**Background**

People with foot drop cannot lift the front of the foot as the leg swings, so the toes catch on the ground. They need an unpowered ankle exoskeleton: a brace worn over shoe and trousers that lifts the toes without a motor or battery. This version is for the left leg. Many users have one good hand.

**Goals**

- Give at least 1 N·m toes-up at the ankle, with the foot square to the leg, at the weakest setting. The wearer can raise this to at least 2 N·m by hand, without tools.
- Leave the ankle free from 35° toes up to 50° toes down, for stairs and kneeling.
- Go on and come off with one hand.
- Last a million strides in rain, dust and grit, from -10 to 40 °C. Parts that wear on the ground are renewable.

**Constraints**

- Shoes EU 34 to 45, with soles up to 80 mm wide at the heel and 90 mm at the waist. The ankle axis lies about 80 mm above the shoe's underside. The clothed ankle is up to 80 mm wide.
- At most 360 mm high from the floor, 150 mm wide, and 7 mm thick under the shoe.
- Mass 300 g.
- Wearer up to 100 kg.
- Short loads: 200 N on any strap; 100 N from a hand on the upper part of the brace, 275 mm above its underside, taken off and at the end of its ankle travel; 150 N from a stone under the middle of the sole.
- 5,000 a year.
- The maker is a plastics moulder with a small assembly bench. A mould may have two side slides at most, and assembly is by hand.

# The design

**What the ankle asks for**

The brace needs 1 N·m at the weakest setting and 2 N·m at the strongest, after friction. It must stay soft over 85° of ankle movement. I put the end stops at 40° toes up and 55° toes down, beyond the required range, so that walking and kneeling do not load them. The hand load is then the worst case for the joint: 100 N at 188 mm above the axis is 18.8 N·m, or 9.4 N·m a side.

**1. Where the lifting force comes from**

- An elastic band from shin to forefoot has a lever of about 100 mm. Over 85° it must stretch by about 148 mm, and it lies where trousers and laces catch.
- A push strut behind the heel, 65 mm from the axis, strokes 2 × 65 × sin 42.5° = 88 mm. That is too much for a spring in a short calf piece.
- A torsion spring at each ankle carries 2.3 N·m at its peak, which asks for 3 mm wire at 900 MPa. To be soft enough on a 30 mm coil it needs 206,000 × 3⁴ / (64 × 30 × 860) = 10 turns, or 30 mm of stack. Outside arms at 45.5 mm, that makes 151 mm before any cover.

I choose one compression spring in a spine behind the calf. Two cords run from it to a drum at each ankle and pull the top of the foot frame rearward, which lifts the toes. The joints stay flat, with cap faces 54.6 mm from the middle.

**2. Drum, spring and cord**

The cord works at 15 mm radius, so 95° of travel moves the spring by 24.9 mm. A 20 mm radius would need 33 mm.

The spring is 2.1 mm wire, 13 mm outside, with 20 active coils and a rate of 7.65 N/mm.

| Foot square | Spring force | Torque | After sheath friction |
|---|---|---|---|
| Lowest setting | 13.5 mm × 7.65 = 103 N | 1.5 N·m | about 1.3 N·m |
| Highest setting | 25.5 mm × 7.65 = 195 N | 2.9 N·m | about 2.5 N·m |

The friction figure assumes a coefficient of 0.08 over about 107° of bend, which leaves 86%. At the highest setting with toes fully down the spring gives 305 N, or 4.6 N·m, and stays about 5 mm from solid.

Each 1.2 mm stainless rope then carries 153 N at the spring and, with the sheath's friction, about 153 / 0.86 = 180 N at the joint. It breaks at about 800 N. The drum is 25 rope diameters across. An equaliser bar on the plunger shares the force between the cords, and a sleeve nut on each takes up 4 mm of length.

**3. Setting the support by hand**

A sliding latch would have to be pulled against up to 195 N on a 13 mm tab, which fingers cannot do. The tab is therefore the key of an M5 screw. Turning it takes about 0.2 N·m with thread and seat friction, or 15 N at the tab's edges. The thread locks itself. The price is 15 turns for the full 12 mm.

**4. The ankle joint**

A stainless joint plate is screwed to each arm of the spine's fork, with an 8 mm pivot pin welded into it. An aluminium sector carries the drum and turns on a polymer bush. From the cord's 180 N the bush sees 180 / (8 × 4.5) = 5 MPa, so it needs no ball bearing or grease.

A lug on the sector swings in a notch of the plate, so both stops are metal on metal. At the toes-up stop the hand's 9.4 N·m and the spring's 0.9 N·m put about 720 N on the lug at 14.25 mm. The sector's tang forks to two screws 28 mm apart. At their height the hand's lever is 215 mm, which gives 384 N a screw, or 24 MPa on a 4 × 4 mm insert.

A cap shields the joint from grit and cloth, but is open below, where the cradle swings. It carries the ankle strap but no part of the drive.

**5. Holding the shoe**

A full plate 150 × 85 × 4 mm under the shoe would weigh 69 g in glass-filled nylon. Two bands weigh about 20 g. They stand in an open cradle with 3.2 mm walls.

Each band and its rubber tread are 6 mm thick together. The front band is 4 mm thick. A 150 N stone at the middle of its 93 mm span gives 3.5 N·m, or about 60 MPa, even if the ends are taken as free to turn. The rear band is 3 mm thick and leaves more height for rubber where the heel lands. Studs key the treads and end 2 mm above the floor, which sets the wear limit.

**6. Spine, cuff and straps**

The spine, wings and fork are one moulding, hollow and open toward the calf, so that the core draws forward and only two slides are needed. A screwed cover closes it. Its screw wells are wide, so the cover slips a little when the spine flexes. Two 3 mm holes drain the spring room.

The calf, ankle and forefoot straps are 25, 20 and 15 mm wide. Each closes with a magnetic buckle on the left, the outer side of a left leg. The magnet draws the buckle shut and a hook carries the pull. With 200 N spread along it, the calf strap's 5 × 4 mm bar, 19 mm long, sees 200 × 19 / 8 / 16.7 = 28 MPa. The ankle strap's 6 × 4 mm eye bar, 21 mm long, sees 200 × 21 / 8 / 24 = 22 MPa.

**Making it at 5,000 a year**

- **Spine, cover, cradle, caps, tab:** injection-moulded PA6-GF30. The cradle has a gate in each band, so neither has a weld line. Its mould, like the spine's, needs two side slides.
- **Spring seat and plunger:** moulded acetal, which slides on steel and nylon.
- **Sectors:** die-cast A380 with 1.5° draft; the bush's bore is reamed.
- **Joint plates:** stamped 304. One flat shape serves both sides.
- **Pivot pins:** turned 304.
- **Adjuster rod:** headed and thread-rolled 304 wire.
- **Equaliser:** laser-cut 301, tumbled so that no edge frays a cord.
- **Spring:** coiled from music wire, ground, shot-peened and preset, with a zinc coating against rust.
- **Treads, pads and waist lining:** die-cut.
- **Straps:** nylon, cut and sewn.
- **Bought:** made-up cords with sheaths and ends, bushes, washers, buckles, inserts, nut, spring pin and screws.

**Assembly**

1. Take in the plates with their pins laser-welded by an outside shop, press bushes into sectors, set the inserts and glue in the treads.
2. Screw the plates to the fork. Stand the cradle under it, then fit sectors, washers and pivot screws.
3. Stack seat, spring, plunger, equaliser, nut and tab on the rod, and start the cord studs in their sleeve nuts.
4. Lay this cartridge into the spine with the cords slack. With the toes at their upper stop, draw the spring down 3 mm and level the equaliser.
5. Fit cover, caps, buckles, pads, waist lining and straps.

For service, the cover gives access to the cord adjusters, and a cap comes off with the cords under tension. A cord is changed complete, without cutting or crimping.

**Check against the brief**

| Target | Verdict |
|---|---|
| 1 N·m, adjustable to 2 N·m | Met by calculation: about 1.3 to 2.5 N·m; friction to be tested |
| 35° up, 50° down | Met: 40° and 55° |
| One-handed use | To be tested |
| Shoe and ankle sizes | Met: about 83 mm at the heel, 92 mm at the waist, 83 mm between ankle pads. The ankle axis is 87 - 6 = 81 mm above the shoe's underside. Hold on a narrow EU 34 shoe is to be tested |
| Height 360 mm | Met: 325 mm with the tab fully raised |
| Width 150 mm | Met: about 130 mm |
| 7 mm under the shoe | Met: 6 mm |
| 300 g | Missed: estimated at about 350 g, before the additions below. Thinner walls would weaken the spine's waist, so will the buyer accept the extra weight? |
| 100 kg wearer | Heel tread at about 1 MPa; to be tested |
| Strap, 200 N | Missed: the left wing has little margin, and the cuff will not bear this round a hard form that touches only the pad. Both need a deeper section before release, to be worked out and tested; it adds weight. The hold of the ankle and forefoot straps' anchors on cap and cradle isn't shown yet, and must be calculated, then pulled to 200 N |
| Hand, 100 N | To be tested: the spine's waist is weakest, estimated at about 140 N |
| Stone, 150 N | Met by calculation: about 60 MPa, where moist PA6-GF30 breaks at about 100 MPa |
| A million strides, weather | To be tested |
| Renewable ground parts | Met: glued treads |

One trade-off and two dangers remain:

- At 10° toes down the spring gives at most 3.2 N·m. This softens the foot's landing but does not control it fully.
- Only the ankle strap holds the heel down in the cradle, so at high settings the rear band may drop from the sole at push-off. A hanging band can trip the wearer, so the cradle needs its own strap over the instep. This need is missed: the front struts are about 12 mm wide, too narrow for the buckle's 16 mm plate. The strap's anchors, their strength and its room under the ankle strap have to be worked out, then tested at the top setting before release; it is one more buckle for one hand.
- The ankle has no overload release. The spine would not bear body weight at a stop. It could break against the leg in a fall, and bare plastic would then put broken edges to the calf. So a lining of 0.5 mm aramid cloth is glued to the cover over the waist, up to the calf pad. It stops 1 to 3 mm short of the waist's edges. Whether it holds the broken edges back is to be tried before release, by breaking lined spines at both stops.

The model still has the shallower left wing and cuff, and lacks the cradle's instep strap.

design.py (build123d, millimetres) builds the pieces and their assembly, and ends with product, the parts list, where each made piece names the folder of its shop programs. Its other words: bodies: what moves as one, the first standing still; joins: how the copies of a body hold; joints: a tree, each at 0 in the pose drawn; holds_by: the pair that keeps a setting, or hand, or load; flexible: thin and springy; stops: copies that meet at the end of a range; couples: gears, screws, belts and cables; springs: their two ends; cables: drawn only; order: each copy with the way it comes from, and how far; show: about six seconds of the product at work; stands: false if it is held, hung or bolted down; in_place: wound, tied or threaded where it sits; yearly: how many are made in a year; spec: the ratings, loads, sizes and flows of such a product. Part 1 of 3:

FILE: design.py
"""Unpowered over-shoe ankle exoskeleton for foot drop.

A spring in the calf spine pulls two cords, which turn the shoe cradle toes-up about the ankle.
The tab on top of the spine is the key of a screw that sets the spring's preload.
+y is toward the toes; the spine, its cover and the cradle have their origin on the floor under the ankle.
"""

import math
from functools import cache

from build123d import *


# ---------------------------------------------------------------- axes
ANKLE_Z = 87
TOES_UP, TOES_DOWN = 40, 55  # both stops lie beyond the ankle's own range, so that kneeling, squatting or a caught toe doesn't load them
ADJUST = 12  # travel of the support adjuster
AXIS_Y = -55.5  # tab, rod and spring

# ---------------------------------------------------------------- spine
WALL = 2.4
RIM_Y = -46.5  # the face toward the calf
COVER_T = 1.6
SEAT_Y = RIM_Y - COVER_T
FORK_PLAN = [(0, -68), (15, -66), (28, -60), (37.8, -51), (43.9, -40), (48, -25), (50.5, 0), (51.5, 30)]  # x, y of the outer face
CUFF_PLAN = [(0, -65), (18, -62.5), (34, -55), (45, -46), (54, -36), (62, -24), (70, 0), (73, 30)]
FORK_TOP, CUFF_FOOT = 135, 205  # the outer face turns from one plan to the other between these heights
ANKLE_PLAN = [(0, -59.5), (14, -58), (24, -53.5), (32.8, -45.8), (39.3, -35.5), (41.6, -22.5), (42.9, -9)]  # inner face of the fork, 86 clear at the ankle bones
ANKLE_RISE, ANKLE_RUN = (126, 178), 20  # between these heights it comes forward by so much
FORK_X = 45.5  # seat of the joint plates
WING_Z, WING_T = 301, 4.4
WING_FLAT, WING_R, WING_ANGLE, WING_LENGTH = 31, 14, 52, 24  # inner face: flat, bend, straight tip
WING_HOLE, WING_HOLE_DEPTH = 11.5, 3.5  # from the tip
WING_TIP_T, WING_RAMP = 5.5, (1.7, 4.5)  # past the bend, the tip thickens for its insert or slot
WING_BAR, WING_BAR_T = 5, 4  # the calf strap is sewn round this bar of the right tip: 28 MPa at 200 N
# Edges, seen from behind: x, z, draft, width and depth of the bevel
SIDE_EDGE = [(76, 288.5, 1.5, 0.8, 2), (50, 288.5, 1.5, 1.2, 2), (40, 289, 2, 1.5, 2), (33, 287.5, 3, 3, 3), (27.5, 283, 4, 4.5, 4),
             (24.5, 275, 5, 6.5, 5), (23.5, 262, 6, 9.5, 7), (22.5, 246, 8, 12.5, 8), (21.5, 229, 10, 13.5, 9), (19, 210, 11, 12, 9),
             (17.5, 191, 12, 11, 9), (17, 172, 11, 8.5, 8), (18.5, 155, 7, 4.5, 5), (22.5, 144, 3, 2.5, 3), (28, 136.5, 2, 1.8, 2),
             (35, 130, 2, 1.2, 2), (47, 121, 2, -2, 2)]
NOTCH_EDGE = [(0, 287.5, 3, 2, 1.5), (6, 289, 3, 2, 1.5), (13, 296.5, 2, 2, 1.5), (22, 305, 2, 2, 1.5), (32, 311, 2, 1.8, 1.8),
              (44, 313.3, 1.5, 1.5, 2), (64, 313.3, 1.5, 1, 2)]
ARCH_EDGE = [(0, 130, 2, 1.8, 1.2), (11, 128.5, 2, 1.8, 1.2), (20, 124.5, 2, 1.7, 1.2), (29, 118.5, 2, 1.5, 1.4), (35, 112, 2, 1, 1.5), (37.5, 106, 2, -1, 1.5)]
ARM_TOP = [(RIM_Y, 132), (-38, 122.5), (-26, 116.6), (-10, 116.1)]  # y, z; the last two stand clear over the sheath's socket
ARM_HEEL = [(-62, 121), (-51, 112.5), (-12, 70.55)]
ARM_TIP, ARM_CHIN = (-7, 70.5), -15
ARM_RELIEFS = [(24, 12.5, (-150, -5), 1), (34, 14, (-186, -140), 1.6)]  # outer and inner radius, arc and depth: the cradle swings past the arm here
COVER_WING, COVER_PLAY = 36, 0.5  # half width of the cover's seat, beyond which the wings are solid, and the room at its ends
COVER_FOOT = [(25, 142), (16, 148), (16, 100)]  # x, z: it narrows in the fork, between the cored shoulders
COVER_CORNER = [(25, 175), (16, 160), (16, 100)]  # the cover stops short of that, where the sheaths come out
COVER_SCREWS = [(12.5, 274), (14, 223.5), (5, 150)]  # x, z of each pair; the cord adjusters pass inside the middle one
BOSS_D, BOSS_TIE, PILOT_D, COVER_SCREW_L = 5.4, 4, 2, 8
WELL_D, WELL_BORE, WELL_DEPTH, WELL_FLOOR = 5.6, 3.2, 2.2, 1.4  # wide, so that the cover slips when the spine flexes
WELL_CUPS = [(7.8, 2), (6.9, 11), (7.8, 2)]  # diameter at the boss and draft of the cup behind each pair of wells
LIP_X, LIP_Z, LIP_L = 13, 189, 14
ARCH_WALL = 4.2  # the rim over the heel holds the arms apart against the ankle strap
DRAIN_D, DRAIN_X, DRAIN_Z = 3, 10, 134  # two holes in the cover, at the low corners of the spring room
WING_ROOT = [(14, 297), (24.5, 279), (COVER_WING, 279), (COVER_WING, 320), (14, 320)]  # x, z: here each wing is ribbed against the calf strap's pull
WING_CORE_W, WING_CORES = 2.8, [[(19.5, 296.5), (31, 305.5)], [(22.5, 291.5), (31, 298.5)], [(25, 287), (31, 292)]]  # x, z of the slots between the ribs
WING_TIE = [(20, 288), COVER_SCREWS[0]]  # x, z of the rib from there to the upper boss, which relieves the tab's slot
FORK_RIB = [(5, 150), (16, 137)]  # x, z of the ribs that run from the lowest screws into the arms
# x, z of the web that runs from each socket to the shoulder, and carries the load past the sheath's notch
WEB = [(6.9, 171), (6.9, 157), (9.6, 152), (14, 143.5), (16.5, 145), (12.8, 150.5), (10, 156.5), (8.6, 162), (7.9, 167.5), (7.9, 171)]
WEB_X, WEB_TAIL = (6.9, 8.4), [(-70, 178), (-48.6, 178), (-48.6, 192), (-70, 209)]  # y, z: the web runs out above the socket, beside the spring
BED = [(7.5, 171), (7.5, 157), (10.2, 152.3), (15, 143.8), (15, 141), (24, 141), (24, 171)]  # x, z: a bed behind the sheath joins the flank to the web
BED_FACE = [(-70, 172), (-57.7, 172), (-57.7, 165), (-56.6, 156), (-55, 150), (-50.3, 140), (-70, 140)]  # y, z
BED_CORE_D, BED_FLOOR, BED_CORES = 2.4, 3, [(15.4, 147.8), (12.3, 153.4), (10.6, 159), (10.1, 164.5)]  # x, z of the pockets in it
# x, z of the pockets in each shoulder of the fork, clear of its loaded upper edge
CORE_D, CORES = 2.6, [(18.3, 141), (17.8, 135), (22.5, 134.2), (20.3, 129.3), (27, 130), (25.6, 125.4), (31.2, 125.8), (31, 120.8), (35.4, 122), (36.2, 116)]
# y, z: the flank runs down in one sweep to the notch through which a sheath leaves
SCALLOP = [(-47, 171, 0), (-58.4, 152.5, 22), (-48, 136.5, 0), (-40, 136.5, 0), (-40, 171, 0)]
SCALLOP_PLAN = [(12, 172), (12, 153), (13.2, 150.7), (16.9, 145.2), (25.5, 136), (32, 136), (32, 172)]  # x, z: it stops at the web

# ---------------------------------------------------------------- spring drive
SPRING_D, SPRING_WIRE, SPRING_COILS, SPRING_FREE, SPRING_FITTED = 13, 2.1, 20, 91.5, 78
ROD_D, ROD_PITCH, ROD_THREAD = 5, 0.8, 37  # M5
ROD_WIRE, ROD_HEAD_D, ROD_HEAD_H = 4.5, 8, 2  # the wire is the rolling blank of M5
ROD_FOOT, ROD_TOP = 154.5, 286
CUP_D, CUP_FLANGE, CUP_STEM_D, CUP_STEM, CUP_BORE = 13, 3, 8.5, 20, 5.2
SEAT_FLAT = 5.9  # the seat's gate mark lies on a flat, clear of the walls that it slides past
ROCKER_W, ROCKER_H, CHEEK_W, CHEEK_SPAN = 4, 1.5, 6, 13.2
PLUNGER_H = CUP_FLANGE + ROCKER_H
SHOE_W, SHOE_L, SHOE_PLAY = 19, 3, 0.3  # the plunger's shoe slides on the cover, and keeps it from turning with the tab
SHOE_Y = SEAT_Y - SHOE_PLAY - SHOE_L / 2 - AXIS_Y
SPRING_Z = ROD_FOOT + ROD_HEAD_H + CUP_FLANGE
EQUALISER_Z = SPRING_Z + SPRING_FITTED + PLUNGER_H
EQUALISER_T, EQUALISER_W, EQUALISER_END_W, EQUALISER_END, EQUALISER_BORE = 2, 10.4, 6.4, 2.8, 5.4
KEYHOLE_D, KEYHOLE_W = 3.9, 2
CORD_D, CORD_X, CORD_SLOT = 1.2, 8.9, 1.6  # pre-stretched stainless rope 7 x 49, about 800 N at break; the drum is 25 ropes or 680 wires across
NIPPLE_D, NIPPLE_L, NIPPLE_R = 4, 3.2, 14.6  # the last from the ankle axis
STUD_D, STUD_PITCH, STUD_THREAD, STUD_SWAGE, STUD_AF = 2.5, 0.45, 13, 9, 2.6  # M2.5, with a hexagon swage
SLEEVE_D, SLEEVE_L, SLEEVE_AF, SLEEVE_HEAD = 3.6, 11, 5, 2  # the sleeve nut that sets a cord's length
STUD_IN = 8  # as drawn; from 4 to 12 it lets out or takes up 4 mm of cord
STUD_Z = EQUALISER_Z + EQUALISER_T - SLEEVE_L + STUD_IN
SHEATH_D, SHEATH_BORE = 3, 1.6
SHEATH_LEAD, SHEATH_BOW = (20.5, 15), [(26, -50, 140.5), (40.5, -38.5, 123.5)]  # poles of its bow, which bends at R 25 or more
FERRULE_D, FERRULE_L, FERRULE_END, FERRULE_SLOT = 4, 8, 1, 4.1  # its end bears on the socket with 19 MPa at most
SOCKET_X, SOCKET_Z, SOCKET_L, STOP_WALL = 10.1, 176, 5.5, 3
NUT_AF, NUT_H, NUT_Z = 8, 4.7, 262.5  # ISO 4032 M5
RIB_T, SHELF_T, RIB_DRAFT = 2, 4, 0.5
SHELF_HALF, SHELF_STEP = 5.5, 2  # beside the nut the shelf steps up: the cord adjusters clear it even with the spring free
REST_Z = NUT_Z + NUT_H + 0.3 + RIB_T  # the tab's flange rests here at the lowest setting

# ---------------------------------------------------------------- tab
TAB_TOP, TAB_W, TAB_T = 313, 13, 4.4
TAB_SHANK_D, TAB_SHANK_TOP = 10, 301.5
TAB_RING_D, TAB_RING_Z, TAB_RING_H = 12.4, 290, 2.5
TAB_FLANGE_D, TAB_FLANGE_H = 13, 2
TAB_PIN_D, TAB_PIN_L, TAB_PIN_Z, TAB_BORE_OVER = 2, 10, 276, 11  # ISO 8752 spring pin

# ---------------------------------------------------------------- ankle joint: a forward, b up from the axis
PLATE_T, PLATE_HUB, PLATE_HORN = 2, 10, 18
PLATE_REST = [(-30.6, 27.8, 4.8), (-28, 5.8, 4.8), (-15.9, 1.9, 4), (-6.2, -11.6, 7), (17.6, -2.4, 1.5)]  # corners of its outline, from the upper stop round to the lower one
PLATE_SCREWS, CAP_SCREW = [(-24.6, 17.6), (-23.6, 9.5)], (-16.2, 11)
PIN_D, PIN_EDGE = 8, 0.3  # 80 MPa if a stop were to take the calf strap's whole 200 N
PIN_SHANK_D = PIN_D - 0.04  # 8 e8: it runs free in the bush, whose bore closes as it is pressed in
PIN_HEAD_D, PIN_HEAD_H, PIN_HEAD_PLAY = 12, 2, 0.1  # the head is the plate's spigot in the arm: with the screws it takes the stops' moment, at under 20 MPa
BUSH_D, BUSH_FLANGE_D, BUSH_FLANGE, BUSH_L = 9, 13, 0.5, 4.5  # flanged bush 8 x 9 x 4.5, in a 9 H7 seat
WASHER_D, WASHER_T, END_PLAY = 11.5, 0.5, 0.25
PIVOT_HEAD_D, PIVOT_HEAD_H, PIVOT_SCREW_L = 12, 1.2, 6  # it bottoms on the pin, steel on steel, and keeps the sector on
PLATE_HEAD_D, PLATE_HEAD_H, PLATE_SCREW_L = 6, 0.8, 5
LUG_FROM, LUG_TO, LUG_IN, LUG_OUT, LUG_H, LUG_TRACK = 67, 89, 11, 17.5, 2.6, 0.4  # the sector's stop lug swings in a notch of the plate
SECTOR_X = FORK_X + PLATE_T + BUSH_FLANGE
SECTOR_T, SECTOR_HUB, SECTOR_R = 4.5, 10, 17.9
DRUM_END, DRUM_END_R, FLANGE_END = 115, 4.6, 91
DRUM_POCKET_R, DRUM_POCKET_W, DRUM_POCKET_ARC = 9.3, 5, (18, 112)
CORD_R, CORD_ANGLE = 15, 58  # the cord leaves the sector here
LOBE_ANGLE, NIPPLE_ANGLE, GUARD_ANGLE = -17, -4, CORD_ANGLE - TOES_UP
CORD_PLANE = SECTOR_X + 2.7
TANG_T, TANG_ROOT, TANG_FOOT, TANG_ARCH = 2.5, -13.4, -31.5, -23
SECTOR_PARTING = SECTOR_T - TANG_T
TANG_X = SECTOR_X + SECTOR_PARTING
# The tang forks down both struts of the cradle, so that its screws stand 28 apart: 24 MPa on their inserts at the stop
TANG = [(-SECTOR_HUB, 0, 0), (-SECTOR_HUB, TANG_ROOT, 6), (-21, TANG_FOOT, 3), (-9, TANG_FOOT, 2), (0, TANG_ARCH, 6), (12.5, TANG_FOOT, 2), (27, TANG_FOOT, 3), (SECTOR_HUB, -15.5, 4), (SECTOR_HUB, 0, 0)]
TANG_SCREWS = [(-12.5, -27), (15.5, -27)]
TANG_BOSS, TANG_BOSS_AT, TANG_BOSS_H = (14, 9, 4.2), -19, 0.6
INSERT_D, INSERT_L, TANG_INSERT_L = 4, 3, 4  # M3 heat-set inserts
M3_CLEAR, M3_SINK = 3.4, 6.72  # for ISO 10642 heads
BUSH_PRESS, CAST_DRAFT = 0.04, 1.5
PIN_END = SECTOR_X + SECTOR_T + WASHER_T + END_PLAY
SHEATH_STOP, SOCKET_W, SOCKET_TOP = 18, 7.6, 52  # the sheath's socket on the arm; the first along the cord, from the sector
SOCKET_SKEW, SOCKET_CORNER, SOCKET_ROOT = 0.8, 1.5, 2  # its slanted heel is rounded into the arm, which the sheath's thrust bends there at each stride

# ---------------------------------------------------------------- joint caps
CAP_X, CAP_R, CAP_WALL, CAP_EDGE = 54.6, 20.5, 1.7, 1.2
CAP_IN = CAP_X - CAP_WALL
CAP_REAR = [(-11, 32.2), (-38.5, 20.5), (-27.8, 2), (-16, 2), (-6, -8.3)]  # notched below for the tang at full toes down
CAP_MOUTH, CAP_JAW = -2.6, (-24, 4.6)  # open below this and ahead of that, where the cradle swings
CAP_KNEE, CAP_SLOPE = -16, 19  # the roof falls toward the arm
CAP_BOSS_D, CAP_WELL_D, CAP_FLOOR, CAP_RIB = 8.4, 6.2, 3, 1.6
STRAP_ANGLE, STRAP_OFFSET = 36, 27  # the ankle strap's line, and its distance from the axis
BUCKLE_AT, BUCKLE_X, BUCKLE_SLOPE, BUCKLE_PAD = -11, 52.8, 12, 13  # the ankle buckle's seat, on that line
BUCKLE_PLAY = 0.4  # the seat runs on into the cap's roof, so far beyond the catch, which lies flat on it
BUCKLE_BOSS_D, BUCKLE_BOSS_FOOT, PEG_PAD = 8, 3.2, 7.5  # the boss behind its insert ends over a plate screw's head
BEAD, BEAD_R, BEAD_W, BEAD_H = [(-27.5, 23.6), (-36.4, 19.8), (-28, 5.3)], 1.7, 1.8, 4.4  # the rib that frames the buckle from behind
EYE_AT, EYE_T, EYE_BAR, EYE_LINK = 18.5, 4, 6, 5.5  # the strap's eye on the right cap: 22 MPa in its bar at 200 N
EYE_FOOT, EYE_HEEL = 3.5, 20  # it stands so far off the arm, on a heel of that slope, so that the strap pulls in line with the cap's roof
EYE_X = FORK_X + EYE_FOOT + EYE_T / 2

# ---------------------------------------------------------------- cradle
HEEL_Y, HEEL_R, CRADLE_T, HEEL_T = -21.8, 44.8, 3.2, 2.5  # at the floor
CRADLE_FLARE, CRADLE_LEAN, SOLE_R, SOLE_IN_R = 3, 2.5, 5.5, 2.5
SOLE_T = 6  # band and tread under the shoe
NECK_Z, CRADLE_DRAFT, CRADLE_EDGE = 74.3, 1, 1.3
SHOULDER_H, SHOULDER_RUN, SHOULDER_FALL = 1.8, 14, 5  # the struts swell up to a shoulder under each foot of the tang
RIDGE_Z, RIDGE_H, RIDGE_HALF, RIDGE_BACK = 31.3, 1.3, 7.5, 2
# The stirrups run under the sole as two bands, from y to y
REAR_BAND, FRONT_BAND = (-25.5, -7), (54, 84)
# Side view: y, z, corner radius
CRADLE_SIDE = [(-76, 21.5, 0), (-76, 41, 0), (-35, 41, 14), (-11, NECK_Z, 3), (12.5, NECK_Z, 2), (12.5, 70, 4), (62, 31.5, 6), (86, 24, 3),
               (FRONT_BAND[1], -3, 0), (FRONT_BAND[0], -3, 0), (FRONT_BAND[0], SOLE_T + 1, 1.2), (-18, 27.5, 9), (REAR_BAND[1], -3, 0), (REAR_BAND[0], -3, 0), (REAR_BAND[0], SOLE_T + 1, 4), (-32, 21.5, 5)]
CRADLE_WINDOW = [(-11, 39.5, 1.5), (-12.5, 51, 12), (0, 63, 5), (55, 23.5, 2), (55, 19, 2)]
# Soling rubber, let into a pocket under each band: y, width, thickness. The rear one takes the heel strike
REAR_TREAD, FRONT_TREAD = (-14, 16, 4), (69, 12, 3)
TREAD_L, TREAD_R, TREAD_SUNK, TREAD_PLAY = 72, 3, 1, 0.15
REAR_FLOOR, FRONT_FLOOR, FLOOR_STEP = REAR_TREAD[2] - TREAD_SUNK, FRONT_TREAD[2] - TREAD_SUNK, 25  # the bands are 3 and 4 thick
TREAD_KEYS, KEY_D, KEY_HOLE = [(-29, 0), (29, 0)], 3.8, 4  # two studs in each pocket key the tread
TREAD_RIM = 2.4  # under the heel the rear band widens to give its pocket this rim
POST_Y, POST_Z, POST_TILT, POST_X = 70, 16, 17, 56  # seat of the forefoot buckle
POST_BLOCK, POST_POCKET, POST_POCKET_AT, POST_POCKET_DEPTH = (19, 11), (2.6, 7), -6, 5
POST_SLOT_AT, POST_TOP, POST_MIDDLE = 5, 11, 49.1  # the strap's slot in the right post

# ---------------------------------------------------------------- straps, buckles and pads
STRAP_T, STRAP_SLOT, HOOK_T = 1.3, 3, 0.8  # nylon, faced with loop pile; a hook tape is sewn to each free end
CALF_W, ANKLE_W, FOOT_W = 25, 20, 15
CALF_TONGUE_W, CALF_TONGUE, CALF_SEAM = 18, 9, (17, 44)  # the end that is sewn round the wing's bar; runs from that bar
CATCH_L, CATCH_W, CATCH_R, CATCH_T, CATCH_HEAD, CATCH_H = 15, 16, 4, 2, 9, 5.5
CLASP_H, CLASP_REAR, CLASP_BAR, CLASP_BAR_H, BAR_D = 8, 8, 12.5, 3.6, 3
CLASP_W, CLASP_STEP, CLASP_STEP_H, NOSE_L, NOSE_W, NOSE_H = 24, 3.5, 1.2, 5, 12, 7
RIVET_AT, RIVET_BOSS, RIVET_D, RIVET_L, RIVET_HEAD, RIVET_DOME = -9, 6.6, 2, 5, 4.6, 1.1  # the domed steel head on a catch's nose
PEG_AT, PEG_D, PEG_L, PEG_HOLE, PEG_HOLE_DEPTH = 5.7, 3, 2, 3.1, 2.5  # a peg under each catch keeps it from turning on its screw
WING_HOLES = [(0, INSERT_D, WING_HOLE_DEPTH), (PEG_AT, PEG_HOLE, PEG_HOLE_DEPTH)]  # along the strap, diameter, depth: drilled for insert and peg
CAP_HOLES = [(0, INSERT_D, 6), (PEG_AT, PEG_HOLE, 4)]
PAD_T, PAD_TIP, PAD_HOLE = 4, 1.5, 6
PAD_ARM = (292, 306.5)
PAD_EDGE = [(0, 279, 8), (27, PAD_ARM[1], 6), (WING_FLAT, PAD_ARM[1], 0), (WING_FLAT, PAD_ARM[0], 0), (28, PAD_ARM[0], 4), (21, 281, 10), (18.5, 235, 8)]
ANKLE_PAD_D, ANKLE_PAD_T, ANKLE_PAD_AT = 28, 1.5, (2.5, 3)
LINING_T, LINING_EDGE = 0.5, [(14, 138, 4), (16, 175, 0), (16, 195, 0), (20.5, 233, 4)]  # x, z, corner radius of its right half: it ends under the calf pad

BEHIND = Plane.XZ  # sketches seen from behind; their normal points rearward
SIDE = Plane.YZ  # sketches seen from the right


def sin(degrees):
    return math.sin(math.radians(degrees))


def cos(degrees):
    return math.cos(math.radians(degrees))


def tan(degrees):
    return math.tan(math.radians(degrees))


def polar(radius, degrees):
    return Vector(radius * cos(degrees), radius * sin(degrees))


def tangent(a, ra, b, rb):
    """The line that runs from one circle to the next; a positive radius is passed turning left."""
    gap = b - a
    heading = math.degrees(math.atan2(gap.Y, gap.X) - math.asin((rb - ra) / gap.length))
    return a + polar(ra, heading - 90), b + polar(rb, heading - 90)


BROW = tangent(Vector(CAP_REAR[0]), 0, Vector(0, 0), -CAP_R)[1]  # where the top of a joint block runs into its round


def both(points):
    """A right half, listed from the middle outward, made whole from left to right."""
    return [(-p[0], *p[1:]) for p in points[:0:-1]] + list(points)


def ease(value, low, high):
    t = min(max((value - low) / (high - low), 0), 1)
    return t * t * (3 - 2 * t)


def largest(shape):
    return max(shape.solids(), key=lambda s: s.volume)


def rounded(corners):
    """A closed outline through corners (x, y, radius)."""
    with BuildSketch() as sketch:
        with BuildLine():
            Polyline([c[:2] for c in corners], close=True)
        make_face()
        for x, y, radius in corners:
            if radius:
                fillet(sketch.vertices().sort_by_distance((x, y, 0))[0], radius)
    face = sketch.face()
    return face if face.normal_at().Z > 0 else -face


def prism(plane, points, start, end):
    """A polygon on the plane, extruded between two offsets."""
    face = Face(Wire.make_polygon([(*p, 0) for p in points]))
    return Solid.extrude(plane.offset(start) * face, plane.z_dir * (end - start))


# ================================================================ spine
def stations(rows, count):
    """Even steps along an edge: the place, the way into the piece (to the right of its run), draft, bevel width and depth."""
    steps = [math.dist(a[:2], b[:2]) for a, b in zip(rows, rows[1:])]
    rates = [[(v - u) / h for u, v in zip(a, b)] for a, b, h in zip(rows, rows[1:], steps)]
    slopes = [rates[0], *([2 * p * q / (p + q) if p * q > 0 else 0 for p, q in zip(a, b)] for a, b in zip(rates, rates[1:])), rates[-1]]
    even = []
    for i in range(count):
        s, k = i * sum(steps) / (count - 1), 0
        while k < len(steps) - 1 and s > steps[k]:
            s, k = s - steps[k], k + 1
        t, h = s / steps[k], steps[k]
        even.append([(1 + 2 * t) * (1 - t) ** 2 * a + t * (1 - t) ** 2 * h * p + t * t * (3 - 2 * t) * b + t * t * (t - 1) * h * q
                     for a, b, p, q in zip(rows[k], rows[k + 1], slopes[k], slopes[k + 1])])
    out = []
    for k, row in enumerate(even):
        a, b = even[max(k - 1, 0)], even[min(k + 1, count - 1)]
        out.append((Vector(row[0], 0, row[1]), Vector(b[1] - a[1], 0, a[0] - b[0]).normalized(), *row[2:]))
    return out


SIDE_STATIONS = stations(SIDE_EDGE, 38)
NOTCH_STATIONS = stations(both(NOTCH_EDGE), 29)
ARCH_STATIONS = stations(both(ARCH_EDGE)[::-1], 13)


def rail(edge, y, inset):
    """An edge's line at depth y, with its draft."""
    return [place + way * (inset + (RIM_Y - y) * tan(draft)) + Vector(0, y, 0) for place, way, draft, *_ in edge]


@cache
def back_form(inset=0.0):
    """The smooth back of the brace, solid toward the front."""
    sections = []
    for z in range(55, 330, 15):
        t = ease(z, FORK_TOP, CUFF_FOOT)
        half = [(a[0] + (b[0] - a[0]) * t, a[1] + (b[1] - a[1]) * t) for a, b in zip(FORK_PLAN, CUFF_PLAN)]
        points = [Vector(x * (1 - inset / 90), y + inset, z) for x, y in both(half)]
        sections.append(Wire([Edge.make_spline(points, parameters=list(range(len(points)))), Edge.make_line(points[-1], points[0])]))
    return Solid.make_loft(sections)


def wing_plane(side):
    """The outer face of a wing's tip at its screw: x toward the tip, z outward."""
    along, out = Vector(side * cos(WING_ANGLE), sin(WING_ANGLE)), Vector(side * sin(WING_ANGLE), -cos(WING_ANGLE))
    centre = Vector(side * WING_FLAT, RIM_Y + WING_R, WING_Z)
    return Plane(centre + out * (WING_R + WING_T) + along * (WING_LENGTH - WING_HOLE), x_dir=along, z_dir=out)


@cache
def back_face():
    return back_form().faces().sort_by(Axis.Y)[0]


def back_y(x, z):
    """Depth of the outer face."""
    hits = back_face().find_intersection_points(Axis((x, -100, z), (0, 1, 0)))
    y = hits[0][0].Y if hits else -30
    tip = wing_plane(1).origin
    flat = tip.Y + (abs(x) - tip.X) * tan(WING_ANGLE)
    return y if z < CUFF_FOOT else flat if abs(x) > tip.X else max(y, flat)


def bevel(edge, inset=0.0):
    """The wedge that bevels an edge; along the trunk it widens into the sloping flank."""
    sections = []
    for place, way, draft, width, depth in edge:
        crease = place + way * width
        crease += Vector(0, back_y(crease.X, crease.Z), 0)
        run = max(width - (RIM_Y - crease.Y - depth) * tan(draft), 1)
        slope = (Vector(0, depth, 0) - way * run).normalized()
        inward = Vector(0, run, 0) + way * depth
        crease += inward.normalized() * inset
        a, b = crease - slope * 3.5, crease + slope * (math.hypot(run, depth) + 3.5)
        sections.append(Wire.make_polygon([a, b, Vector(b.X, a.Y - 1, b.Z) - way]))
    return Solid.make_loft(sections)


def outline_form(inset):
    """The spine as seen from behind, drawn forward with its draft."""
    wires = []
    for y in (-72, -20):
        top, right = rail(NOTCH_STATIONS, y, inset), rail(SIDE_STATIONS, y, inset)
        left = [Vector(-p.X, y, p.Z) for p in right]
        foot = [right[-1], Vector(56, y, 50), Vector(-56, y, 50), left[-1]]
        wires.append(Wire([Edge.make_spline(top, parameters=list(range(len(top)))), Edge.make_line(top[-1], right[0]),
                           Edge.make_spline(right, parameters=list(range(len(right)))), *(Edge.make_line(a, b) for a, b in zip(foot, foot[1:])),
                           Edge.make_spline(left[::-1], parameters=list(range(len(left)))), Edge.make_line(left[0], top[0])]))
    return Solid.make_loft(wires, ruled=True)


def arch_form(inset):
    """The opening over the heel."""
    wires = []
    for y in (-74, -18):
        arch = rail(ARCH_STATIONS, y, inset)
        foot = [arch[-1], Vector(arch[-1].X, y, 40), Vector(arch[0].X, y, 40), arch[0]]
        wires.append(Wire([Edge.make_spline(arch, parameters=list(range(len(arch)))), *(Edge.make_line(a, b) for a, b in zip(foot, foot[1:]))]))
    return Solid.make_loft(wires, ruled=True)


@cache
def spine_skin():
    """The spine's outside, still solid where the leg goes."""
    flank = bevel(SIDE_STATIONS[:-1])
    with BuildPart() as skin:
        add(outline_form(0))
        add(prism(Plane.XY, [(-56, -21), (56, -21), (56, 28), (-56, 28)], 50, ARM_TOP[1][1] - 2))
        add(back_form(), mode=Mode.INTERSECT)
        add(arch_form(0), mode=Mode.SUBTRACT)
        for side in (1, -1):
            add(prism(wing_plane(side), [(-40, -25), (40, -25), (40, 25), (-40, 25)], 0, 20), mode=Mode.SUBTRACT)
        for wedge in (flank, flank.mirror(Plane.YZ), bevel(NOTCH_STATIONS), bevel(ARCH_STATIONS)):
            add(wedge, mode=Mode.SUBTRACT)
        for side in (1, -1):  # stock for the sheath's socket
            add(prism(SIDE.shift_origin((0, 0, ANKLE_Z)), cord_strip(SHEATH_STOP - STOP_WALL - 1, SHEATH_STOP + SOCKET_L + 1, SOCKET_W / 2 + 1), side * (FORK_X - 1), side * (SOCKET_TOP + 1)))
        under_arms = [(-80, ARM_HEEL[0][1] + 1), *ARM_HEEL, (ARM_TIP[0] + 5, ARM_TIP[1] - 0.05), (ARM_TIP[0] + 5, 30), (-80, 30)]
        add(prism(SIDE, under_arms, -70, 70), mode=Mode.SUBTRACT)
    return largest(skin.part)


def calf_plan(shift, reach):
    """The inner face of the wings, moved rearward by shift, and all that lies ahead of it."""
    tip = wing_plane(1)
    section = [(0, -WING_T), (WING_RAMP[0], -WING_T), (WING_RAMP[1], -WING_TIP_T), (WING_LENGTH, -WING_TIP_T), (WING_LENGTH, 5)]
    corners = [(p.X, p.Y - shift) for run, out in section for p in [tip.from_local_coords((run + WING_HOLE - WING_LENGTH, 0, out))]]
    with BuildSketch() as plan:
        with BuildLine():
            Line((0, RIM_Y - shift), (WING_FLAT, RIM_Y - shift))
            TangentArc((WING_FLAT, RIM_Y - shift), corners[0], tangent=(1, 0))
            Polyline(*corners, (reach, corners[-1][1]), (reach, 60), (0, 60), (0, RIM_Y - shift))
        make_face()
        mirror(about=Plane.YZ)
    return plan.sketch


def ankle_form(shift):
    """The room for the ankle between the arms of the fork."""
    sections = []
    for z in range(30, 191, 8):
        run = ANKLE_RUN * ease(z, *ANKLE_RISE)
        points = [Vector(x, y + run - shift, z) for x, y in both(ANKLE_PLAN)]
        front = Vector(points[-1].X + (58 - points[-1].Y) * tan(1), 58, z)
        corners = [points[-1], front, Vector(-front.X, front.Y, z), points[0]]
        curve = Edge.make_spline(points, [Vector(sin(1), -cos(1)) * 11, Vector(sin(1), cos(1)) * 11], parameters=list(range(len(points))), scale=False)
        sections.append(Wire([curve, *(Edge.make_line(a, b) for a, b in zip(corners, corners[1:]))]))
    return Solid.make_loft(sections)


@cache
def leg_form(shift=0.0):
    """All that lies ahead of the spine's inner faces."""
    with BuildPart() as leg:
        with BuildSketch(Plane.XY.offset(CUFF_FOOT)):
            add(calf_plan(shift, 100))
        extrude(amount=140)
        with BuildSketch(SIDE):
            with BuildLine():
                brow = BROW + Vector(0, ANKLE_Z)
                chin = polar(CAP_R, ARM_CHIN) + Vector(0, ANKLE_Z)
                Polyline((60, CUFF_FOOT), (RIM_Y - shift, CUFF_FOOT), *((y - shift, z) for y, z in ARM_TOP), (brow.X, brow.Y))
                RadiusArc(brow, chin, CAP_R)
                Polyline((chin.X, chin.Y), ARM_TIP, (ARM_TIP[0], 25), (60, 25), (60, CUFF_FOOT))
            make_face()
        extrude(amount=100, both=True)
        add(ankle_form(shift))
    return leg.part


def cover_zone(inset, foot=COVER_FOOT):
    """How far the cover reaches into wings and fork; its ends slope, for draft."""
    x0, x1 = (COVER_WING - inset + (y + 41) * tan(4) for y in (-70, -10))
    wings = prism(Plane.XY, [(-x0, -70), (x0, -70), (x1, -10), (-x1, -10)], CUFF_FOOT + 2, 330)
    wires = []
    for y in (-70, -10):
        right = [(x - inset + (y + 53) * tan(3), y, z) for x, z in [(foot[0][0], CUFF_FOOT + 2), *foot]]
        wires.append(Wire.make_polygon(right + [(-x, y, z) for x, y, z in right[::-1]]))
    return wings + Solid.make_loft(wires, ruled=True)


def rib(x0, x1, z0, z1):
    """A rib in the spring room, to size at the rod's axis."""
    wires = []
    for y in (-70, -44):
        d = (AXIS_Y - y) * tan(RIB_DRAFT) - 0.02
        wires.append(Wire.make_polygon([(x0 - d, y, z0 - d), (x1 + d, y, z0 - d), (x1 + d, y, z1 + d), (x0 - d, y, z1 + d)]))
    return Solid.make_loft(wires, ruled=True)


def u_slot(x, width, z0, z1):
    """A slot open toward the cover, whose round bottom lies about the rod's or the cord's axis."""
    with BuildPart() as slot:
        with BuildSketch(Plane.XY.offset(z0)):
            with BuildLine():
                r, flare = width / 2, 13 * tan(1)
                ThreePointArc((x - r, AXIS_Y), (x, AXIS_Y - r), (x + r, AXIS_Y))
                Polyline((x + r, AXIS_Y), (x + r + flare, AXIS_Y + 13), (x - r - flare, AXIS_Y + 13), (x - r, AXIS_Y))
            make_face()
        extrude(amount=z1 - z0)
    return slot.part


def screw_places():
    """Where each cover screw's head bears."""
    places = []
    for x, z in COVER_SCREWS:
        face_y = RIM_Y if z > ANKLE_RISE[1] else min(RIM_Y, ANKLE_PLAN[0][1] + ANKLE_RUN * ease(z - WELL_D / 2, *ANKLE_RISE))
        places += [Vector(side * x, round(face_y - WELL_DEPTH, 1), z) for side in (1, -1)]
    return places


def pin_y(place, diameter, y0, y1, draft):
    """A round pin along y, of that diameter at y0; it widens toward y1 by the draft."""
    plane = Plane((place.X, y0, place.Z), z_dir=(0, math.copysign(1, y1 - y0), 0))
    return Solid.make_cone(diameter / 2, diameter / 2 + abs(y1 - y0) * tan(draft), abs(y1 - y0), plane)


def core_pin(x, z, diameter=CORE_D, floor=WALL):
    """A pocket that cores a thick place from the calf's side, down to that floor."""
    return pin_y(Vector(x, 0, z), diameter, round(back_y(abs(x) + diameter / 2, z) + floor, 1), -36, 0.6)


@cache
def spring_room():
    """The hollow of the spine, less its ribs and bosses"""
    flank = bevel(SIDE_STATIONS[7:-5], WALL)
    with BuildPart() as room:
        add(outline_form(WALL))
        add(cover_zone(WALL), mode=Mode.INTERSECT)
        add(back_form(WALL + 0.1), mode=Mode.INTERSECT)
        for cutter in (arch_form(ARCH_WALL), flank, flank.mirror(Plane.YZ)):
            add(cutter, mode=Mode.SUBTRACT)
        add(prism(Plane.XY, [(-60, -38), (60, -38), (60, 0), (-60, 0)], 40, 340), mode=Mode.SUBTRACT)
        # shelf under the nut, rest and stop of the tab's flange (the stop runs up into the notch's wall), cheeks that keep the nut from turning
        stop_z = REST_Z + TAB_FLANGE_H + ADJUST
        rod_slot, tab_slot = ROD_D + 0.4, TAB_SHANK_D + 0.4
        for half, z0, z1, slot in ((SHELF_HALF, NUT_Z - SHELF_T, NUT_Z, rod_slot), (8, REST_Z - RIB_T, REST_Z, rod_slot), (8, stop_z, TAB_RING_Z, tab_slot)):
            add(rib(-half, half, z0, z1) - u_slot(0, slot, z0 - 1, z1 + 1), mode=Mode.SUBTRACT)
        x, step = NUT_AF / 2 + 0.15, NUT_Z + SHELF_STEP
        cheek, raised = rib(x, x + RIB_T, NUT_Z - 1, REST_Z - 1), rib(x + 0.5, 30, step - SHELF_T, step)
        boss_x, boss_z = COVER_SCREWS[1]  # this boss is tied to the flank
        tie = rib(boss_x, 30, boss_z - BOSS_TIE / 2, boss_z + BOSS_TIE / 2).split(BEHIND.offset(WELL_DEPTH + WELL_FLOOR + 0.3 - RIM_Y))
        tail = rib(*WEB_X, SOCKET_Z, NUT_Z) & prism(SIDE, WEB_TAIL, 0, 20)
        for part in (cheek, raised, tie, tail):
            add([part, part.mirror(Plane.YZ)], mode=Mode.SUBTRACT)
        # a socket for each sheath's ferrule, beside the spring
        socket = rib(SPRING_D / 2 + 0.4, 30, SOCKET_Z - SOCKET_L, SOCKET_Z + STOP_WALL)
        socket -= [u_slot(SOCKET_X, FERRULE_SLOT, SOCKET_Z - FERRULE_L, SOCKET_Z), u_slot(SOCKET_X, CORD_SLOT, SOCKET_Z - 1, SOCKET_Z + STOP_WALL + 1)]
        add([socket, socket.mirror(Plane.YZ)], mode=Mode.SUBTRACT)
        with BuildSketch(BEHIND.offset(WELL_FLOOR + 0.2 - screw_places()[-1].Y)):
            for side in (1, -1):
                Polygon(*((side * (x + shift), z) for shift, line in ((RIB_T / 2 + 0.2, FORK_RIB), (-RIB_T / 2 - 0.2, FORK_RIB[::-1])) for x, z in line[::side]), align=None)
        extrude(amount=14, dir=(0, -1, 0), taper=-RIB_DRAFT, mode=Mode.SUBTRACT)
        with BuildSketch(BEHIND.offset(-SEAT_Y - 0.5)):
            for side in (1, -1):
                Polygon(*((side * x, z) for x, z in WEB[::side]), align=None)
        extrude(amount=22, dir=(0, -1, 0), taper=-RIB_DRAFT - 0.1, mode=Mode.SUBTRACT)
        with BuildSketch(BEHIND.offset(-SEAT_Y - 0.5)):
            Polygon(*WING_ROOT, align=None)
            for a, b in WING_CORES:
                SlotArc(Edge.make_line(a, b), WING_CORE_W, mode=Mode.SUBTRACT)
            mirror(about=Plane.YZ)
        extrude(amount=22, dir=(0, -1, 0), taper=-RIB_DRAFT - 0.1, mode=Mode.SUBTRACT)
        with BuildSketch(BEHIND.offset(WELL_DEPTH + WELL_FLOOR + 0.3 - RIM_Y)):
            SlotArc(Edge.make_line(*WING_TIE), RIB_T)
            mirror(about=Plane.YZ)
        extrude(amount=20, dir=(0, -1, 0), taper=-RIB_DRAFT - 0.1, mode=Mode.SUBTRACT)
        bed = (prism(BEHIND, BED, 45, 75) & prism(SIDE, BED_FACE, 0, 30)) - [core_pin(x, z, BED_CORE_D, BED_FLOOR) for x, z in BED_CORES]
        add([bed, bed.mirror(Plane.YZ)], mode=Mode.SUBTRACT)
        for place in screw_places():
            top = place.Y - WELL_FLOOR
            add(pin_y(place, BOSS_D, top, -70, 0.6), mode=Mode.SUBTRACT)
            add(pin_y(place, PILOT_D - 0.1, place.Y - COVER_SCREW_L - 0.7, top + 1, 0.6))
    return room.part


@cache
def sheath_gap():
    """The notch in the right flank through which a sheath leaves"""
    return Solid.extrude(SIDE * rounded(SCALLOP), (40, 0, 0)) & prism(BEHIND, SCALLOP_PLAN, 38, 60)


@cache
def spine_ports():
    """Openings in the walls of the spring room, for the tab and both sheaths, and the pockets that core the shoulders"""
    pockets = [core_pin(side * x, z) for x, z in CORES for side in (1, -1)]
    return [u_slot(0, TAB_SHANK_D + 0.4, NOTCH_EDGE[0][1] - WALL - 1, TAB_RING_Z + 2), sheath_gap(), sheath_gap().mirror(Plane.YZ), *pockets]


def cord_point(run, rise=0.0):
    """A point beside the joint: run along the cord from where it leaves the sector, rise above the cord."""
    return polar(CORD_R + rise, CORD_ANGLE) + polar(run, CORD_ANGLE + 90)


def cord_strip(run0, run1, half):
    return [(p.X, p.Y) for p in (cord_point(run0, -half), cord_point(run0, half), cord_point(run1, half), cord_point(run1, -half))]


def at_joint(x, point):
    return (x, point.X, ANKLE_Z + point.Y)


@cache
def joint_seat():
    """What is taken from the right arm to seat its joint plate: a flat with its holes, the lug's track and the cradle's, and the sheath's socket left standing"""
    joint = SIDE.shift_origin((0, 0, ANKLE_Z))
    with BuildPart() as seat:
        add(prism(joint, [(-46, -25), (26, -25), (26, 46), (-46, 46)], FORK_X, 110))
        with BuildSketch(joint.offset(FORK_X)):
            front, heel, half = SHEATH_STOP - STOP_WALL, SHEATH_STOP + SOCKET_L, SOCKET_W / 2
            corners = [(front, -half, 0), (front, half, 0), (heel - SOCKET_SKEW, half, 0), (heel + SOCKET_SKEW, -half, SOCKET_CORNER)]
            add(rounded([(*tuple(cord_point(run, rise))[:2], radius) for run, rise, radius in corners]))
        extrude(amount=SOCKET_TOP - FORK_X, dir=(1, 0, 0), taper=1, mode=Mode.SUBTRACT)
        fillet(seat.edges().group_by(Axis.X)[0].filter_by(GeomType.CIRCLE), SOCKET_ROOT)
        for run0, run1, width in ((SHEATH_STOP - STOP_WALL - 0.5, SHEATH_STOP + 0.5, CORD_SLOT), (SHEATH_STOP, heel + SOCKET_SKEW, FERRULE_SLOT)):
            start = Vector(at_joint(CORD_PLANE, cord_point(run0)))
            with BuildSketch(Plane(start, x_dir=(1, 0, 0), z_dir=Vector(at_joint(CORD_PLANE, cord_point(run1))) - start)):
                Circle(width / 2)
                Polygon((0, width / 2), (0, -width / 2), (3, -width / 2 - 0.25), (3, width / 2 + 0.25), align=None)
            extrude(amount=run1 - run0)
        for radius, inside, arc, depth in ((PLATE_HORN, LUG_IN - 0.6, (LUG_FROM - TOES_DOWN - 3, LUG_TO + TOES_UP + 3), LUG_TRACK), *ARM_RELIEFS):
            with BuildSketch(joint.offset(FORK_X)):
                add(wedge(radius, *arc))
                Circle(inside, mode=Mode.SUBTRACT)
            extrude(amount=depth, dir=(-1, 0, 0))
        with BuildSketch(joint.offset(FORK_X)):
            Circle((PIN_HEAD_D + PIN_HEAD_PLAY) / 2)
            with Locations(*PLATE_SCREWS, CAP_SCREW):
                Circle(INSERT_D / 2)
        extrude(amount=-6)
    return seat.part


@cache
def wing_slot():
    """The slot for the calf strap in the right wing: a ramp and a recess outside, and a throat inside, which meet on a slant"""
    tip, bar = wing_plane(1), WING_HOLE - WING_BAR
    plan = lambda run, out: tuple(tip.from_local_coords((run, 0, out - WING_TIP_T)))[:2]
    slant = tan(90 - WING_ANGLE - 5)
    outside = [(bar, 0), (bar, WING_BAR_T), (WING_HOLE + 1, WING_BAR_T), (WING_HOLE + 1, 8), (bar - 8 / slant, 8)]
    inside = [(bar, 0), (bar - STRAP_SLOT, STRAP_SLOT * slant), (bar - STRAP_SLOT, -1), (bar, -1)]
    y, half, halves = plan(bar, 0)[1], (CALF_TONGUE_W + 1) / 2, []
    for section, way in ((outside, -1), (inside, 1)):
        near, far = half - 10 * tan(1), half + 20 * tan(1)
        draft = prism(SIDE, [(y - way * 10, WING_Z - near), (y + way * 20, WING_Z - far), (y + way * 20, WING_Z + far), (y - way * 10, WING_Z + near)], 0, 80)
        halves.append(prism(Plane.XY, [plan(*p) for p in section], WING_Z - 15, WING_Z + 15) & draft)
    return halves


@cache
def cover_layer():
    """The layer of the inner face that the cover takes."""
    return leg_form(COVER_T) & cover_zone(0)


@cache
def spine_blank():
    """The spine as moulded."""
    with BuildPart() as spine:
        add(spine_skin())
        add(spring_room(), mode=Mode.SUBTRACT)
        for port in spine_ports():
            add(port, mode=Mode.SUBTRACT)
        add(cover_layer(), mode=Mode.SUBTRACT)
        add(leg_form(), mode=Mode.SUBTRACT)
        add([joint_seat(), joint_seat().mirror(Plane.YZ), *wing_slot()], mode=Mode.SUBTRACT)
    return largest(spine.part)


def make_spine():
    with BuildPart() as spine:
        add(spine_blank())
        for along, diameter, depth in WING_HOLES:
            with Locations(wing_plane(-1).location * Location((along, 0, 0))):
                add(turned((0, 1), (0, -depth - diameter / 2 / tan(118 / 2)), (diameter / 2, -depth), (diameter / 2, 1)), mode=Mode.SUBTRACT)
    return spine.part


def make_cover():
    """Closes the spring room, flush with the spine's inner face"""
    with BuildPart() as cover:
        add(spine_skin() & cover_layer_inside())
        add(cover_pegs())
        add(leg_form(), mode=Mode.SUBTRACT)
        add(cover_wells() + cover_drains(), mode=Mode.SUBTRACT)
    return largest(cover.part)


@cache
def cover_layer_inside():
    return leg_form(COVER_T) & cover_zone(COVER_PLAY, COVER_CORNER)


@cache
def cover_pegs():
    """What stands on the cover's hidden face: cups for the screws, two locating lips, and pegs that hold ferrules, nut and tab in their slots."""
    pegs = [pin_y(place, WELL_CUPS[k // 2][0], place.Y - WELL_FLOOR, place.Y + 5, WELL_CUPS[k // 2][1]) for k, place in enumerate(screw_places())]
    blocks = [(0, NUT_Z + NUT_H / 2, 2, 3.6, AXIS_Y + NUT_AF / 2 / cos(30) + 0.1),
              (0, NOTCH_EDGE[0][1] - WALL / 2 + 0.1, TAB_SHANK_D, 2, AXIS_Y + TAB_SHANK_D / 2 + 0.2)]
    for side in (1, -1):
        blocks += [(side * LIP_X, LIP_Z, 1.4, LIP_L, SEAT_Y - 2), (side * SOCKET_X, SOCKET_Z - SOCKET_L / 2, 3.4, 3, AXIS_Y + FERRULE_D / 2)]
    for x, z, w, h, y in blocks:
        root = SEAT_Y + (1 if z > ANKLE_RISE[1] else 0.4)
        with BuildPart() as peg:
            with BuildSketch(BEHIND.offset(-root)):
                with Locations((x, z)):
                    Rectangle(w, h)
            extrude(amount=root - y, taper=1)
        pegs.append(peg.part)
    return pegs


@cache
def cover_wells():
    return [pin_y(place, WELL_D, place.Y, place.Y + 12, 1) + pin_y(place, WELL_BORE, place.Y - 2, place.Y + 1, 0.6) for place in screw_places()]


def cover_drains():
    y = ANKLE_PLAN[0][1] - COVER_T
    return [pin_y(Vector(side * DRAIN_X, 0, DRAIN_Z), DRAIN_D, y, RIM_Y, 1) for side in (1, -1)]


def make_pad():
    """Foam on the inside of the wings"""
    with BuildPart() as pad:
        with BuildSketch(BEHIND.offset(-RIM_Y)):
            add(pad_middle())
            with Locations(*pad_holes()):
                Circle(PAD_HOLE / 2, mode=Mode.SUBTRACT)
        extrude(amount=-PAD_T)
        with BuildSketch(SIDE.offset(WING_FLAT)) as root:
            with Locations((RIM_Y + PAD_T / 2, sum(PAD_ARM) / 2)):
                Rectangle(PAD_T, PAD_ARM[1] - PAD_ARM[0])
        bend = revolve(axis=Axis((WING_FLAT, RIM_Y + WING_R, 0), (0, 0, 1)), revolution_arc=WING_ANGLE)
        along = wing_plane(1).x_dir
        extrude(bend.faces().sort_by(Axis((0, 0, 0), along))[-1], amount=PAD_TIP, dir=along)
        mirror(about=Plane.YZ)
    return pad.part


def make_ankle_pad():
    """Foam on the inside of each arm, over the ankle bone"""
    with BuildPart() as pad:
        with BuildSketch():
            Circle(ANKLE_PAD_D / 2)
        extrude(amount=ANKLE_PAD_T)
    return pad.part


def make_lining():
    """Aramid cloth glued to the cover over the spine's waist: if the spine breaks, it keeps the edges off the calf"""
    outline = rounded(LINING_EDGE + [(-x, z, r) for x, z, r in LINING_EDGE[::-1]])
    with BuildPart() as lining:
        add(leg_form() & Solid.extrude(BEHIND.offset(40) * outline, (0, -25, 0)))
        add(leg_form().moved(Location((0, LINING_T, 0))), mode=Mode.SUBTRACT)
        add([pin_y(place, PAD_HOLE, place.Y, place.Y + 12, 1) for place in screw_places()[2:]], mode=Mode.SUBTRACT)
    return largest(lining.part)


def pad_holes():
    """Over the two upper cover screws."""
    x, z = COVER_SCREWS[0]
    return [(x, z), (-x, z)]


def pad_middle():
    return rounded([(-x, z, r) for x, z, r in PAD_EDGE[:0:-1]] + PAD_EDGE)


# ================================================================ cradle
def tub(inset, back, floor, corner):
    """A solid with the cradle's plan and lean, so far inside its outer face, standing on that floor."""
    with BuildPart() as form:
        with BuildSketch(Plane.XY.offset(floor)):
            with BuildLine():
                r, y = HEEL_R - inset + floor * tan(CRADLE_LEAN), HEEL_Y - back
                side = (r * cos(CRADLE_FLARE), y - r * sin(CRADLE_FLARE))
                front = side[0] + (110 - side[1]) * tan(CRADLE_FLARE)
                ThreePointArc((-side[0], side[1]), (0, y - r), side)
                Polyline(side, (front, 110), (-front, 110), (-side[0], side[1]))
            make_face()
        extrude(amount=100 - floor, dir=(0, 0, 1), taper=-CRADLE_LEAN)
        fillet(form.edges().group_by(Axis.Z)[0].filter_by(lambda e: e.center().Y < 100), corner)
    return form.part

@cache
def shoe_form(inner):
    """The cradle's outside as a solid, or the room for the shoe."""
    if inner:
        return tub(CRADLE_T, CRADLE_T - HEEL_T, SOLE_T, SOLE_IN_R)
    step = BEHIND.offset(-FLOOR_STEP)
    return tub(0, 0, REAR_FLOOR, SOLE_R).solid().split(step, Keep.TOP) + tub(0, 0, FRONT_FLOOR, SOLE_R).solid().split(step, Keep.BOTTOM)


def post_plane(side):
    """The seat of the forefoot buckle: x up along the strap, z outward."""
    return Plane((side * POST_X, POST_Y, POST_Z), x_dir=(0, sin(POST_TILT), cos(POST_TILT)), z_dir=(side, 0, 0))


def tread_pockets():
    with BuildPart() as pockets:
        for y, width, thickness in (REAR_TREAD, FRONT_TREAD):
            with BuildSketch(Plane((0, y, thickness))):
                RectangleRounded(TREAD_L + 2 * TREAD_PLAY, width + 2 * TREAD_PLAY, TREAD_R + TREAD_PLAY)
            extrude(amount=TREAD_SUNK + 0.5, dir=(0, 0, -1), taper=-3)
    return pockets.solids()


def tread_keys():
    return [Solid.make_cone(KEY_D / 2 - 0.1, KEY_D / 2, thickness + 0.5 - FRONT_FLOOR, Plane((x, y, FRONT_FLOOR))) for y, _, thickness in (REAR_TREAD, FRONT_TREAD) for x, _ in TREAD_KEYS]


@cache
def cradle_skin():
    """The cradle's outside, still solid where the shoe goes."""
    joint = SIDE.shift_origin((0, 0, ANKLE_Z))
    with BuildPart() as frame:  # the open frame seen from the right, with draft toward the slide
        with BuildSketch(SIDE):
            add(rounded(CRADLE_SIDE))
            add(rounded(CRADLE_WINDOW), mode=Mode.SUBTRACT)
        extrude(amount=58, taper=CRADLE_DRAFT)
    foot, root = ANKLE_Z + TANG_FOOT - 0.1, TANG_X - SHOULDER_FALL
    with BuildPart() as neck:  # it swells to a flat seat for the sector's tang
        with BuildSketch(SIDE.offset(root)):
            add(rounded(CRADLE_SIDE))
            add(rounded(CRADLE_WINDOW), mode=Mode.SUBTRACT)
            offset(amount=-0.9)
        extrude(amount=SHOULDER_FALL + 2, taper=2)
        top = TANG_X + SHOULDER_H
        add(prism(BEHIND, [(root - 1, foot - SHOULDER_RUN), (top - SHOULDER_FALL, foot - SHOULDER_RUN), (top, foot - 1), (top, ANKLE_Z), (root - 1, ANKLE_Z)], -60, 33), mode=Mode.INTERSECT)
        add(prism(BEHIND, [(0, 0), (60, 0), (60, SOLE_T + 30), (0, SOLE_T + 30)], -60, 33), mode=Mode.SUBTRACT)
    with BuildPart() as cradle:
        add(shoe_form(False))
        add(frame.part, mode=Mode.INTERSECT)
        outside = [e for e in cradle.edges() if e.center().X > 0.5 and all(shoe_form(False).shell().distance_to(e @ t) < 0.01 for t in (0.3, 0.7))]
        fillet([e for e in outside if frame.part.shell().distance_to(e @ 0.5) < 0.01], CRADLE_EDGE)
        with BuildSketch(SIDE):  # ridge round the heel band
            r = HEEL_R + RIDGE_Z * tan(CRADLE_LEAN) + RIDGE_H - RIDGE_BACK
            y = HEEL_Y - RIDGE_BACK
            foot = y - r + RIDGE_H + 0.4
            Polygon((y - r, RIDGE_Z), (foot, RIDGE_Z - RIDGE_HALF), (foot + 2, RIDGE_Z - RIDGE_HALF), (foot + 2, RIDGE_Z + RIDGE_HALF), (foot, RIDGE_Z + RIDGE_HALF), align=None)
        revolve(axis=Axis((0, y, 0), (0, 0, 1)), revolution_arc=80)
        add(neck.part)
        with BuildSketch(Plane.XY.offset(REAR_FLOOR)):  # the rear band widens under the heel, with draft toward the slide
            x, y = TREAD_L / 2 + TREAD_RIM, REAR_TREAD[0] + REAR_TREAD[1] / 2 + TREAD_RIM
            add(rounded([(0, REAR_TREAD[0], 0), (x, REAR_TREAD[0], 0), (x, y, TREAD_R + TREAD_RIM), (0, y + x * tan(CRADLE_DRAFT), 0)]))
        extrude(amount=SOLE_T + 1 - REAR_FLOOR)
        add(prism(BEHIND, [(TANG_X, foot), (TANG_X + 5, foot - 0.1), (TANG_X + 5, ANKLE_Z), (TANG_X, ANKLE_Z)], -50, 40), mode=Mode.SUBTRACT)
        with BuildSketch(joint.offset(TANG_X)):
            with Locations(*TANG_SCREWS):
                Circle(INSERT_D / 2)
        extrude(amount=-7, mode=Mode.SUBTRACT)
        mirror(about=Plane.YZ)
        add(tread_pockets(), mode=Mode.SUBTRACT)
        add(tread_keys())
        with BuildSketch(post_plane(-1)):  # block for the forefoot buckle, cored from under it
            RectangleRounded(*POST_BLOCK, 1.2)
        extrude(amount=-7, taper=-2)
        with BuildSketch(post_plane(-1)):
            with Locations((POST_POCKET_AT, 0)):
                RectangleRounded(*POST_POCKET, 0.8)
            with Locations((PEG_AT, 0)):
                Circle(PEG_HOLE / 2 + PEG_L * tan(1))
        extrude(amount=-POST_POCKET_DEPTH, taper=1, mode=Mode.SUBTRACT)
        with BuildSketch(post_plane(-1).offset(-10)):
            Circle(INSERT_D / 2 - 0.1)
        extrude(amount=10, taper=-0.6, mode=Mode.SUBTRACT)
        with BuildSketch(post_plane(1).offset(-10)):
            with Locations((POST_SLOT_AT, 0)):
                RectangleRounded(STRAP_SLOT, FOOT_W + 1, 0.8)
        extrude(amount=10, taper=-1, mode=Mode.SUBTRACT)
    return cradle.part


def make_cradle():
    with BuildPart() as cradle:
        add(cradle_skin())
        add(shoe_form(True), mode=Mode.SUBTRACT)
    return cradle.part


def tread_corners(width):
    return [(x * TREAD_L / 2, y * width / 2, TREAD_R) for x, y in ((-1, -1), (1, -1), (1, 1), (-1, 1))]


def tread(width, thickness):
    """Grips the floor and takes the wear, and is renewed like a heel tip. The pocket and its studs take the shear, and cover the glue's edge"""
    with BuildPart() as strip:
        with BuildSketch():
            add(rounded(tread_corners(width)))
            with Locations(*TREAD_KEYS):
                Circle(KEY_HOLE / 2, mode=Mode.SUBTRACT)
        extrude(amount=thickness)
    return strip.part


def make_rear_tread():
    return tread(*REAR_TREAD[1:])


def make_front_tread():
    return tread(*FRONT_TREAD[1:])


# ================================================================ joint pieces: x forward, y up, z outward on the right side
def plate_corners():
    """The sides of the notch are the ankle's end stops."""
    first, last = LUG_FROM - TOES_DOWN, LUG_TO + TOES_UP
    quarter = (last - first) / 4
    hub = [(PLATE_HUB / cos(quarter), angle, 7.5) for angle in (first + quarter, last - quarter)]
    notch = [(PLATE_HORN, first, 0.8), (PLATE_HUB, first, 1), *hub, (PLATE_HUB, last, 1), (PLATE_HORN + 1.5, last, 1.5)]
    return [(radius * cos(angle), radius * sin(angle), corner) for radius, angle, corner in notch] + PLATE_REST


def make_joint_plate():
    """Carries the pivot pin and both end stops"""
    with BuildPart() as plate:
        with BuildSketch():
            add(rounded(plate_corners()))
            Circle(PIN_D / 2, mode=Mode.SUBTRACT)
            with Locations(*PLATE_SCREWS, CAP_SCREW):
                Circle(M3_CLEAR / 2, mode=Mode.SUBTRACT)
        extrude(amount=PLATE_T)
    return plate.part


def make_pivot_pin():
    """Tapped M4 right through; a flush laser lap weld through its head fixes it to the back of the plate"""
    with BuildPart() as pin:
        Cylinder(PIN_HEAD_D / 2, PIN_HEAD_H, align=(Align.CENTER, Align.CENTER, Align.MAX))
        Cylinder(PIN_SHANK_D / 2, PIN_END - FORK_X, align=(Align.CENTER, Align.CENTER, Align.MIN))
        chamfer([pin.edges().sort_by(Axis.Z)[k] for k in (0, -1)], PIN_EDGE)
        Hole(4 / 2)
    return pin.part


def wedge(radius, first, last):
    with BuildSketch() as slice_:
        with BuildLine():
            Polyline(polar(radius, last), (0, 0), polar(radius, first))
            RadiusArc(polar(radius, first), polar(radius, last), -radius)
        make_face()
    return slice_.sketch


def sector_hub(rim_end):
    """The outline of hub and drum, with a rim that runs from the nipple's lobe to that angle."""
    drum = CORD_R - CORD_D / 2
    with BuildSketch() as hub:
        with BuildLine():
            a, b = tangent(polar(drum - DRUM_END_R, DRUM_END), DRUM_END_R, Vector(0, 0), SECTOR_HUB)
            c, d, e = Vector(-SECTOR_HUB, 0), polar(SECTOR_R, LOBE_ANGLE), Vector(SECTOR_HUB, -SECTOR_HUB)
            RadiusArc(polar(drum, rim_end), polar(drum, DRUM_END), -drum)
            RadiusArc(polar(drum, DRUM_END), a, -DRUM_END_R)
            Line(a, b)
            RadiusArc(b, c, -SECTOR_HUB)
            Polyline(c, (c.X, e.Y), e, d)
            RadiusArc(d, polar(SECTOR_R, rim_end), -SECTOR_R)
            Line(polar(SECTOR_R, rim_end), polar(drum, rim_end))
        make_face()
    return hub.sketch
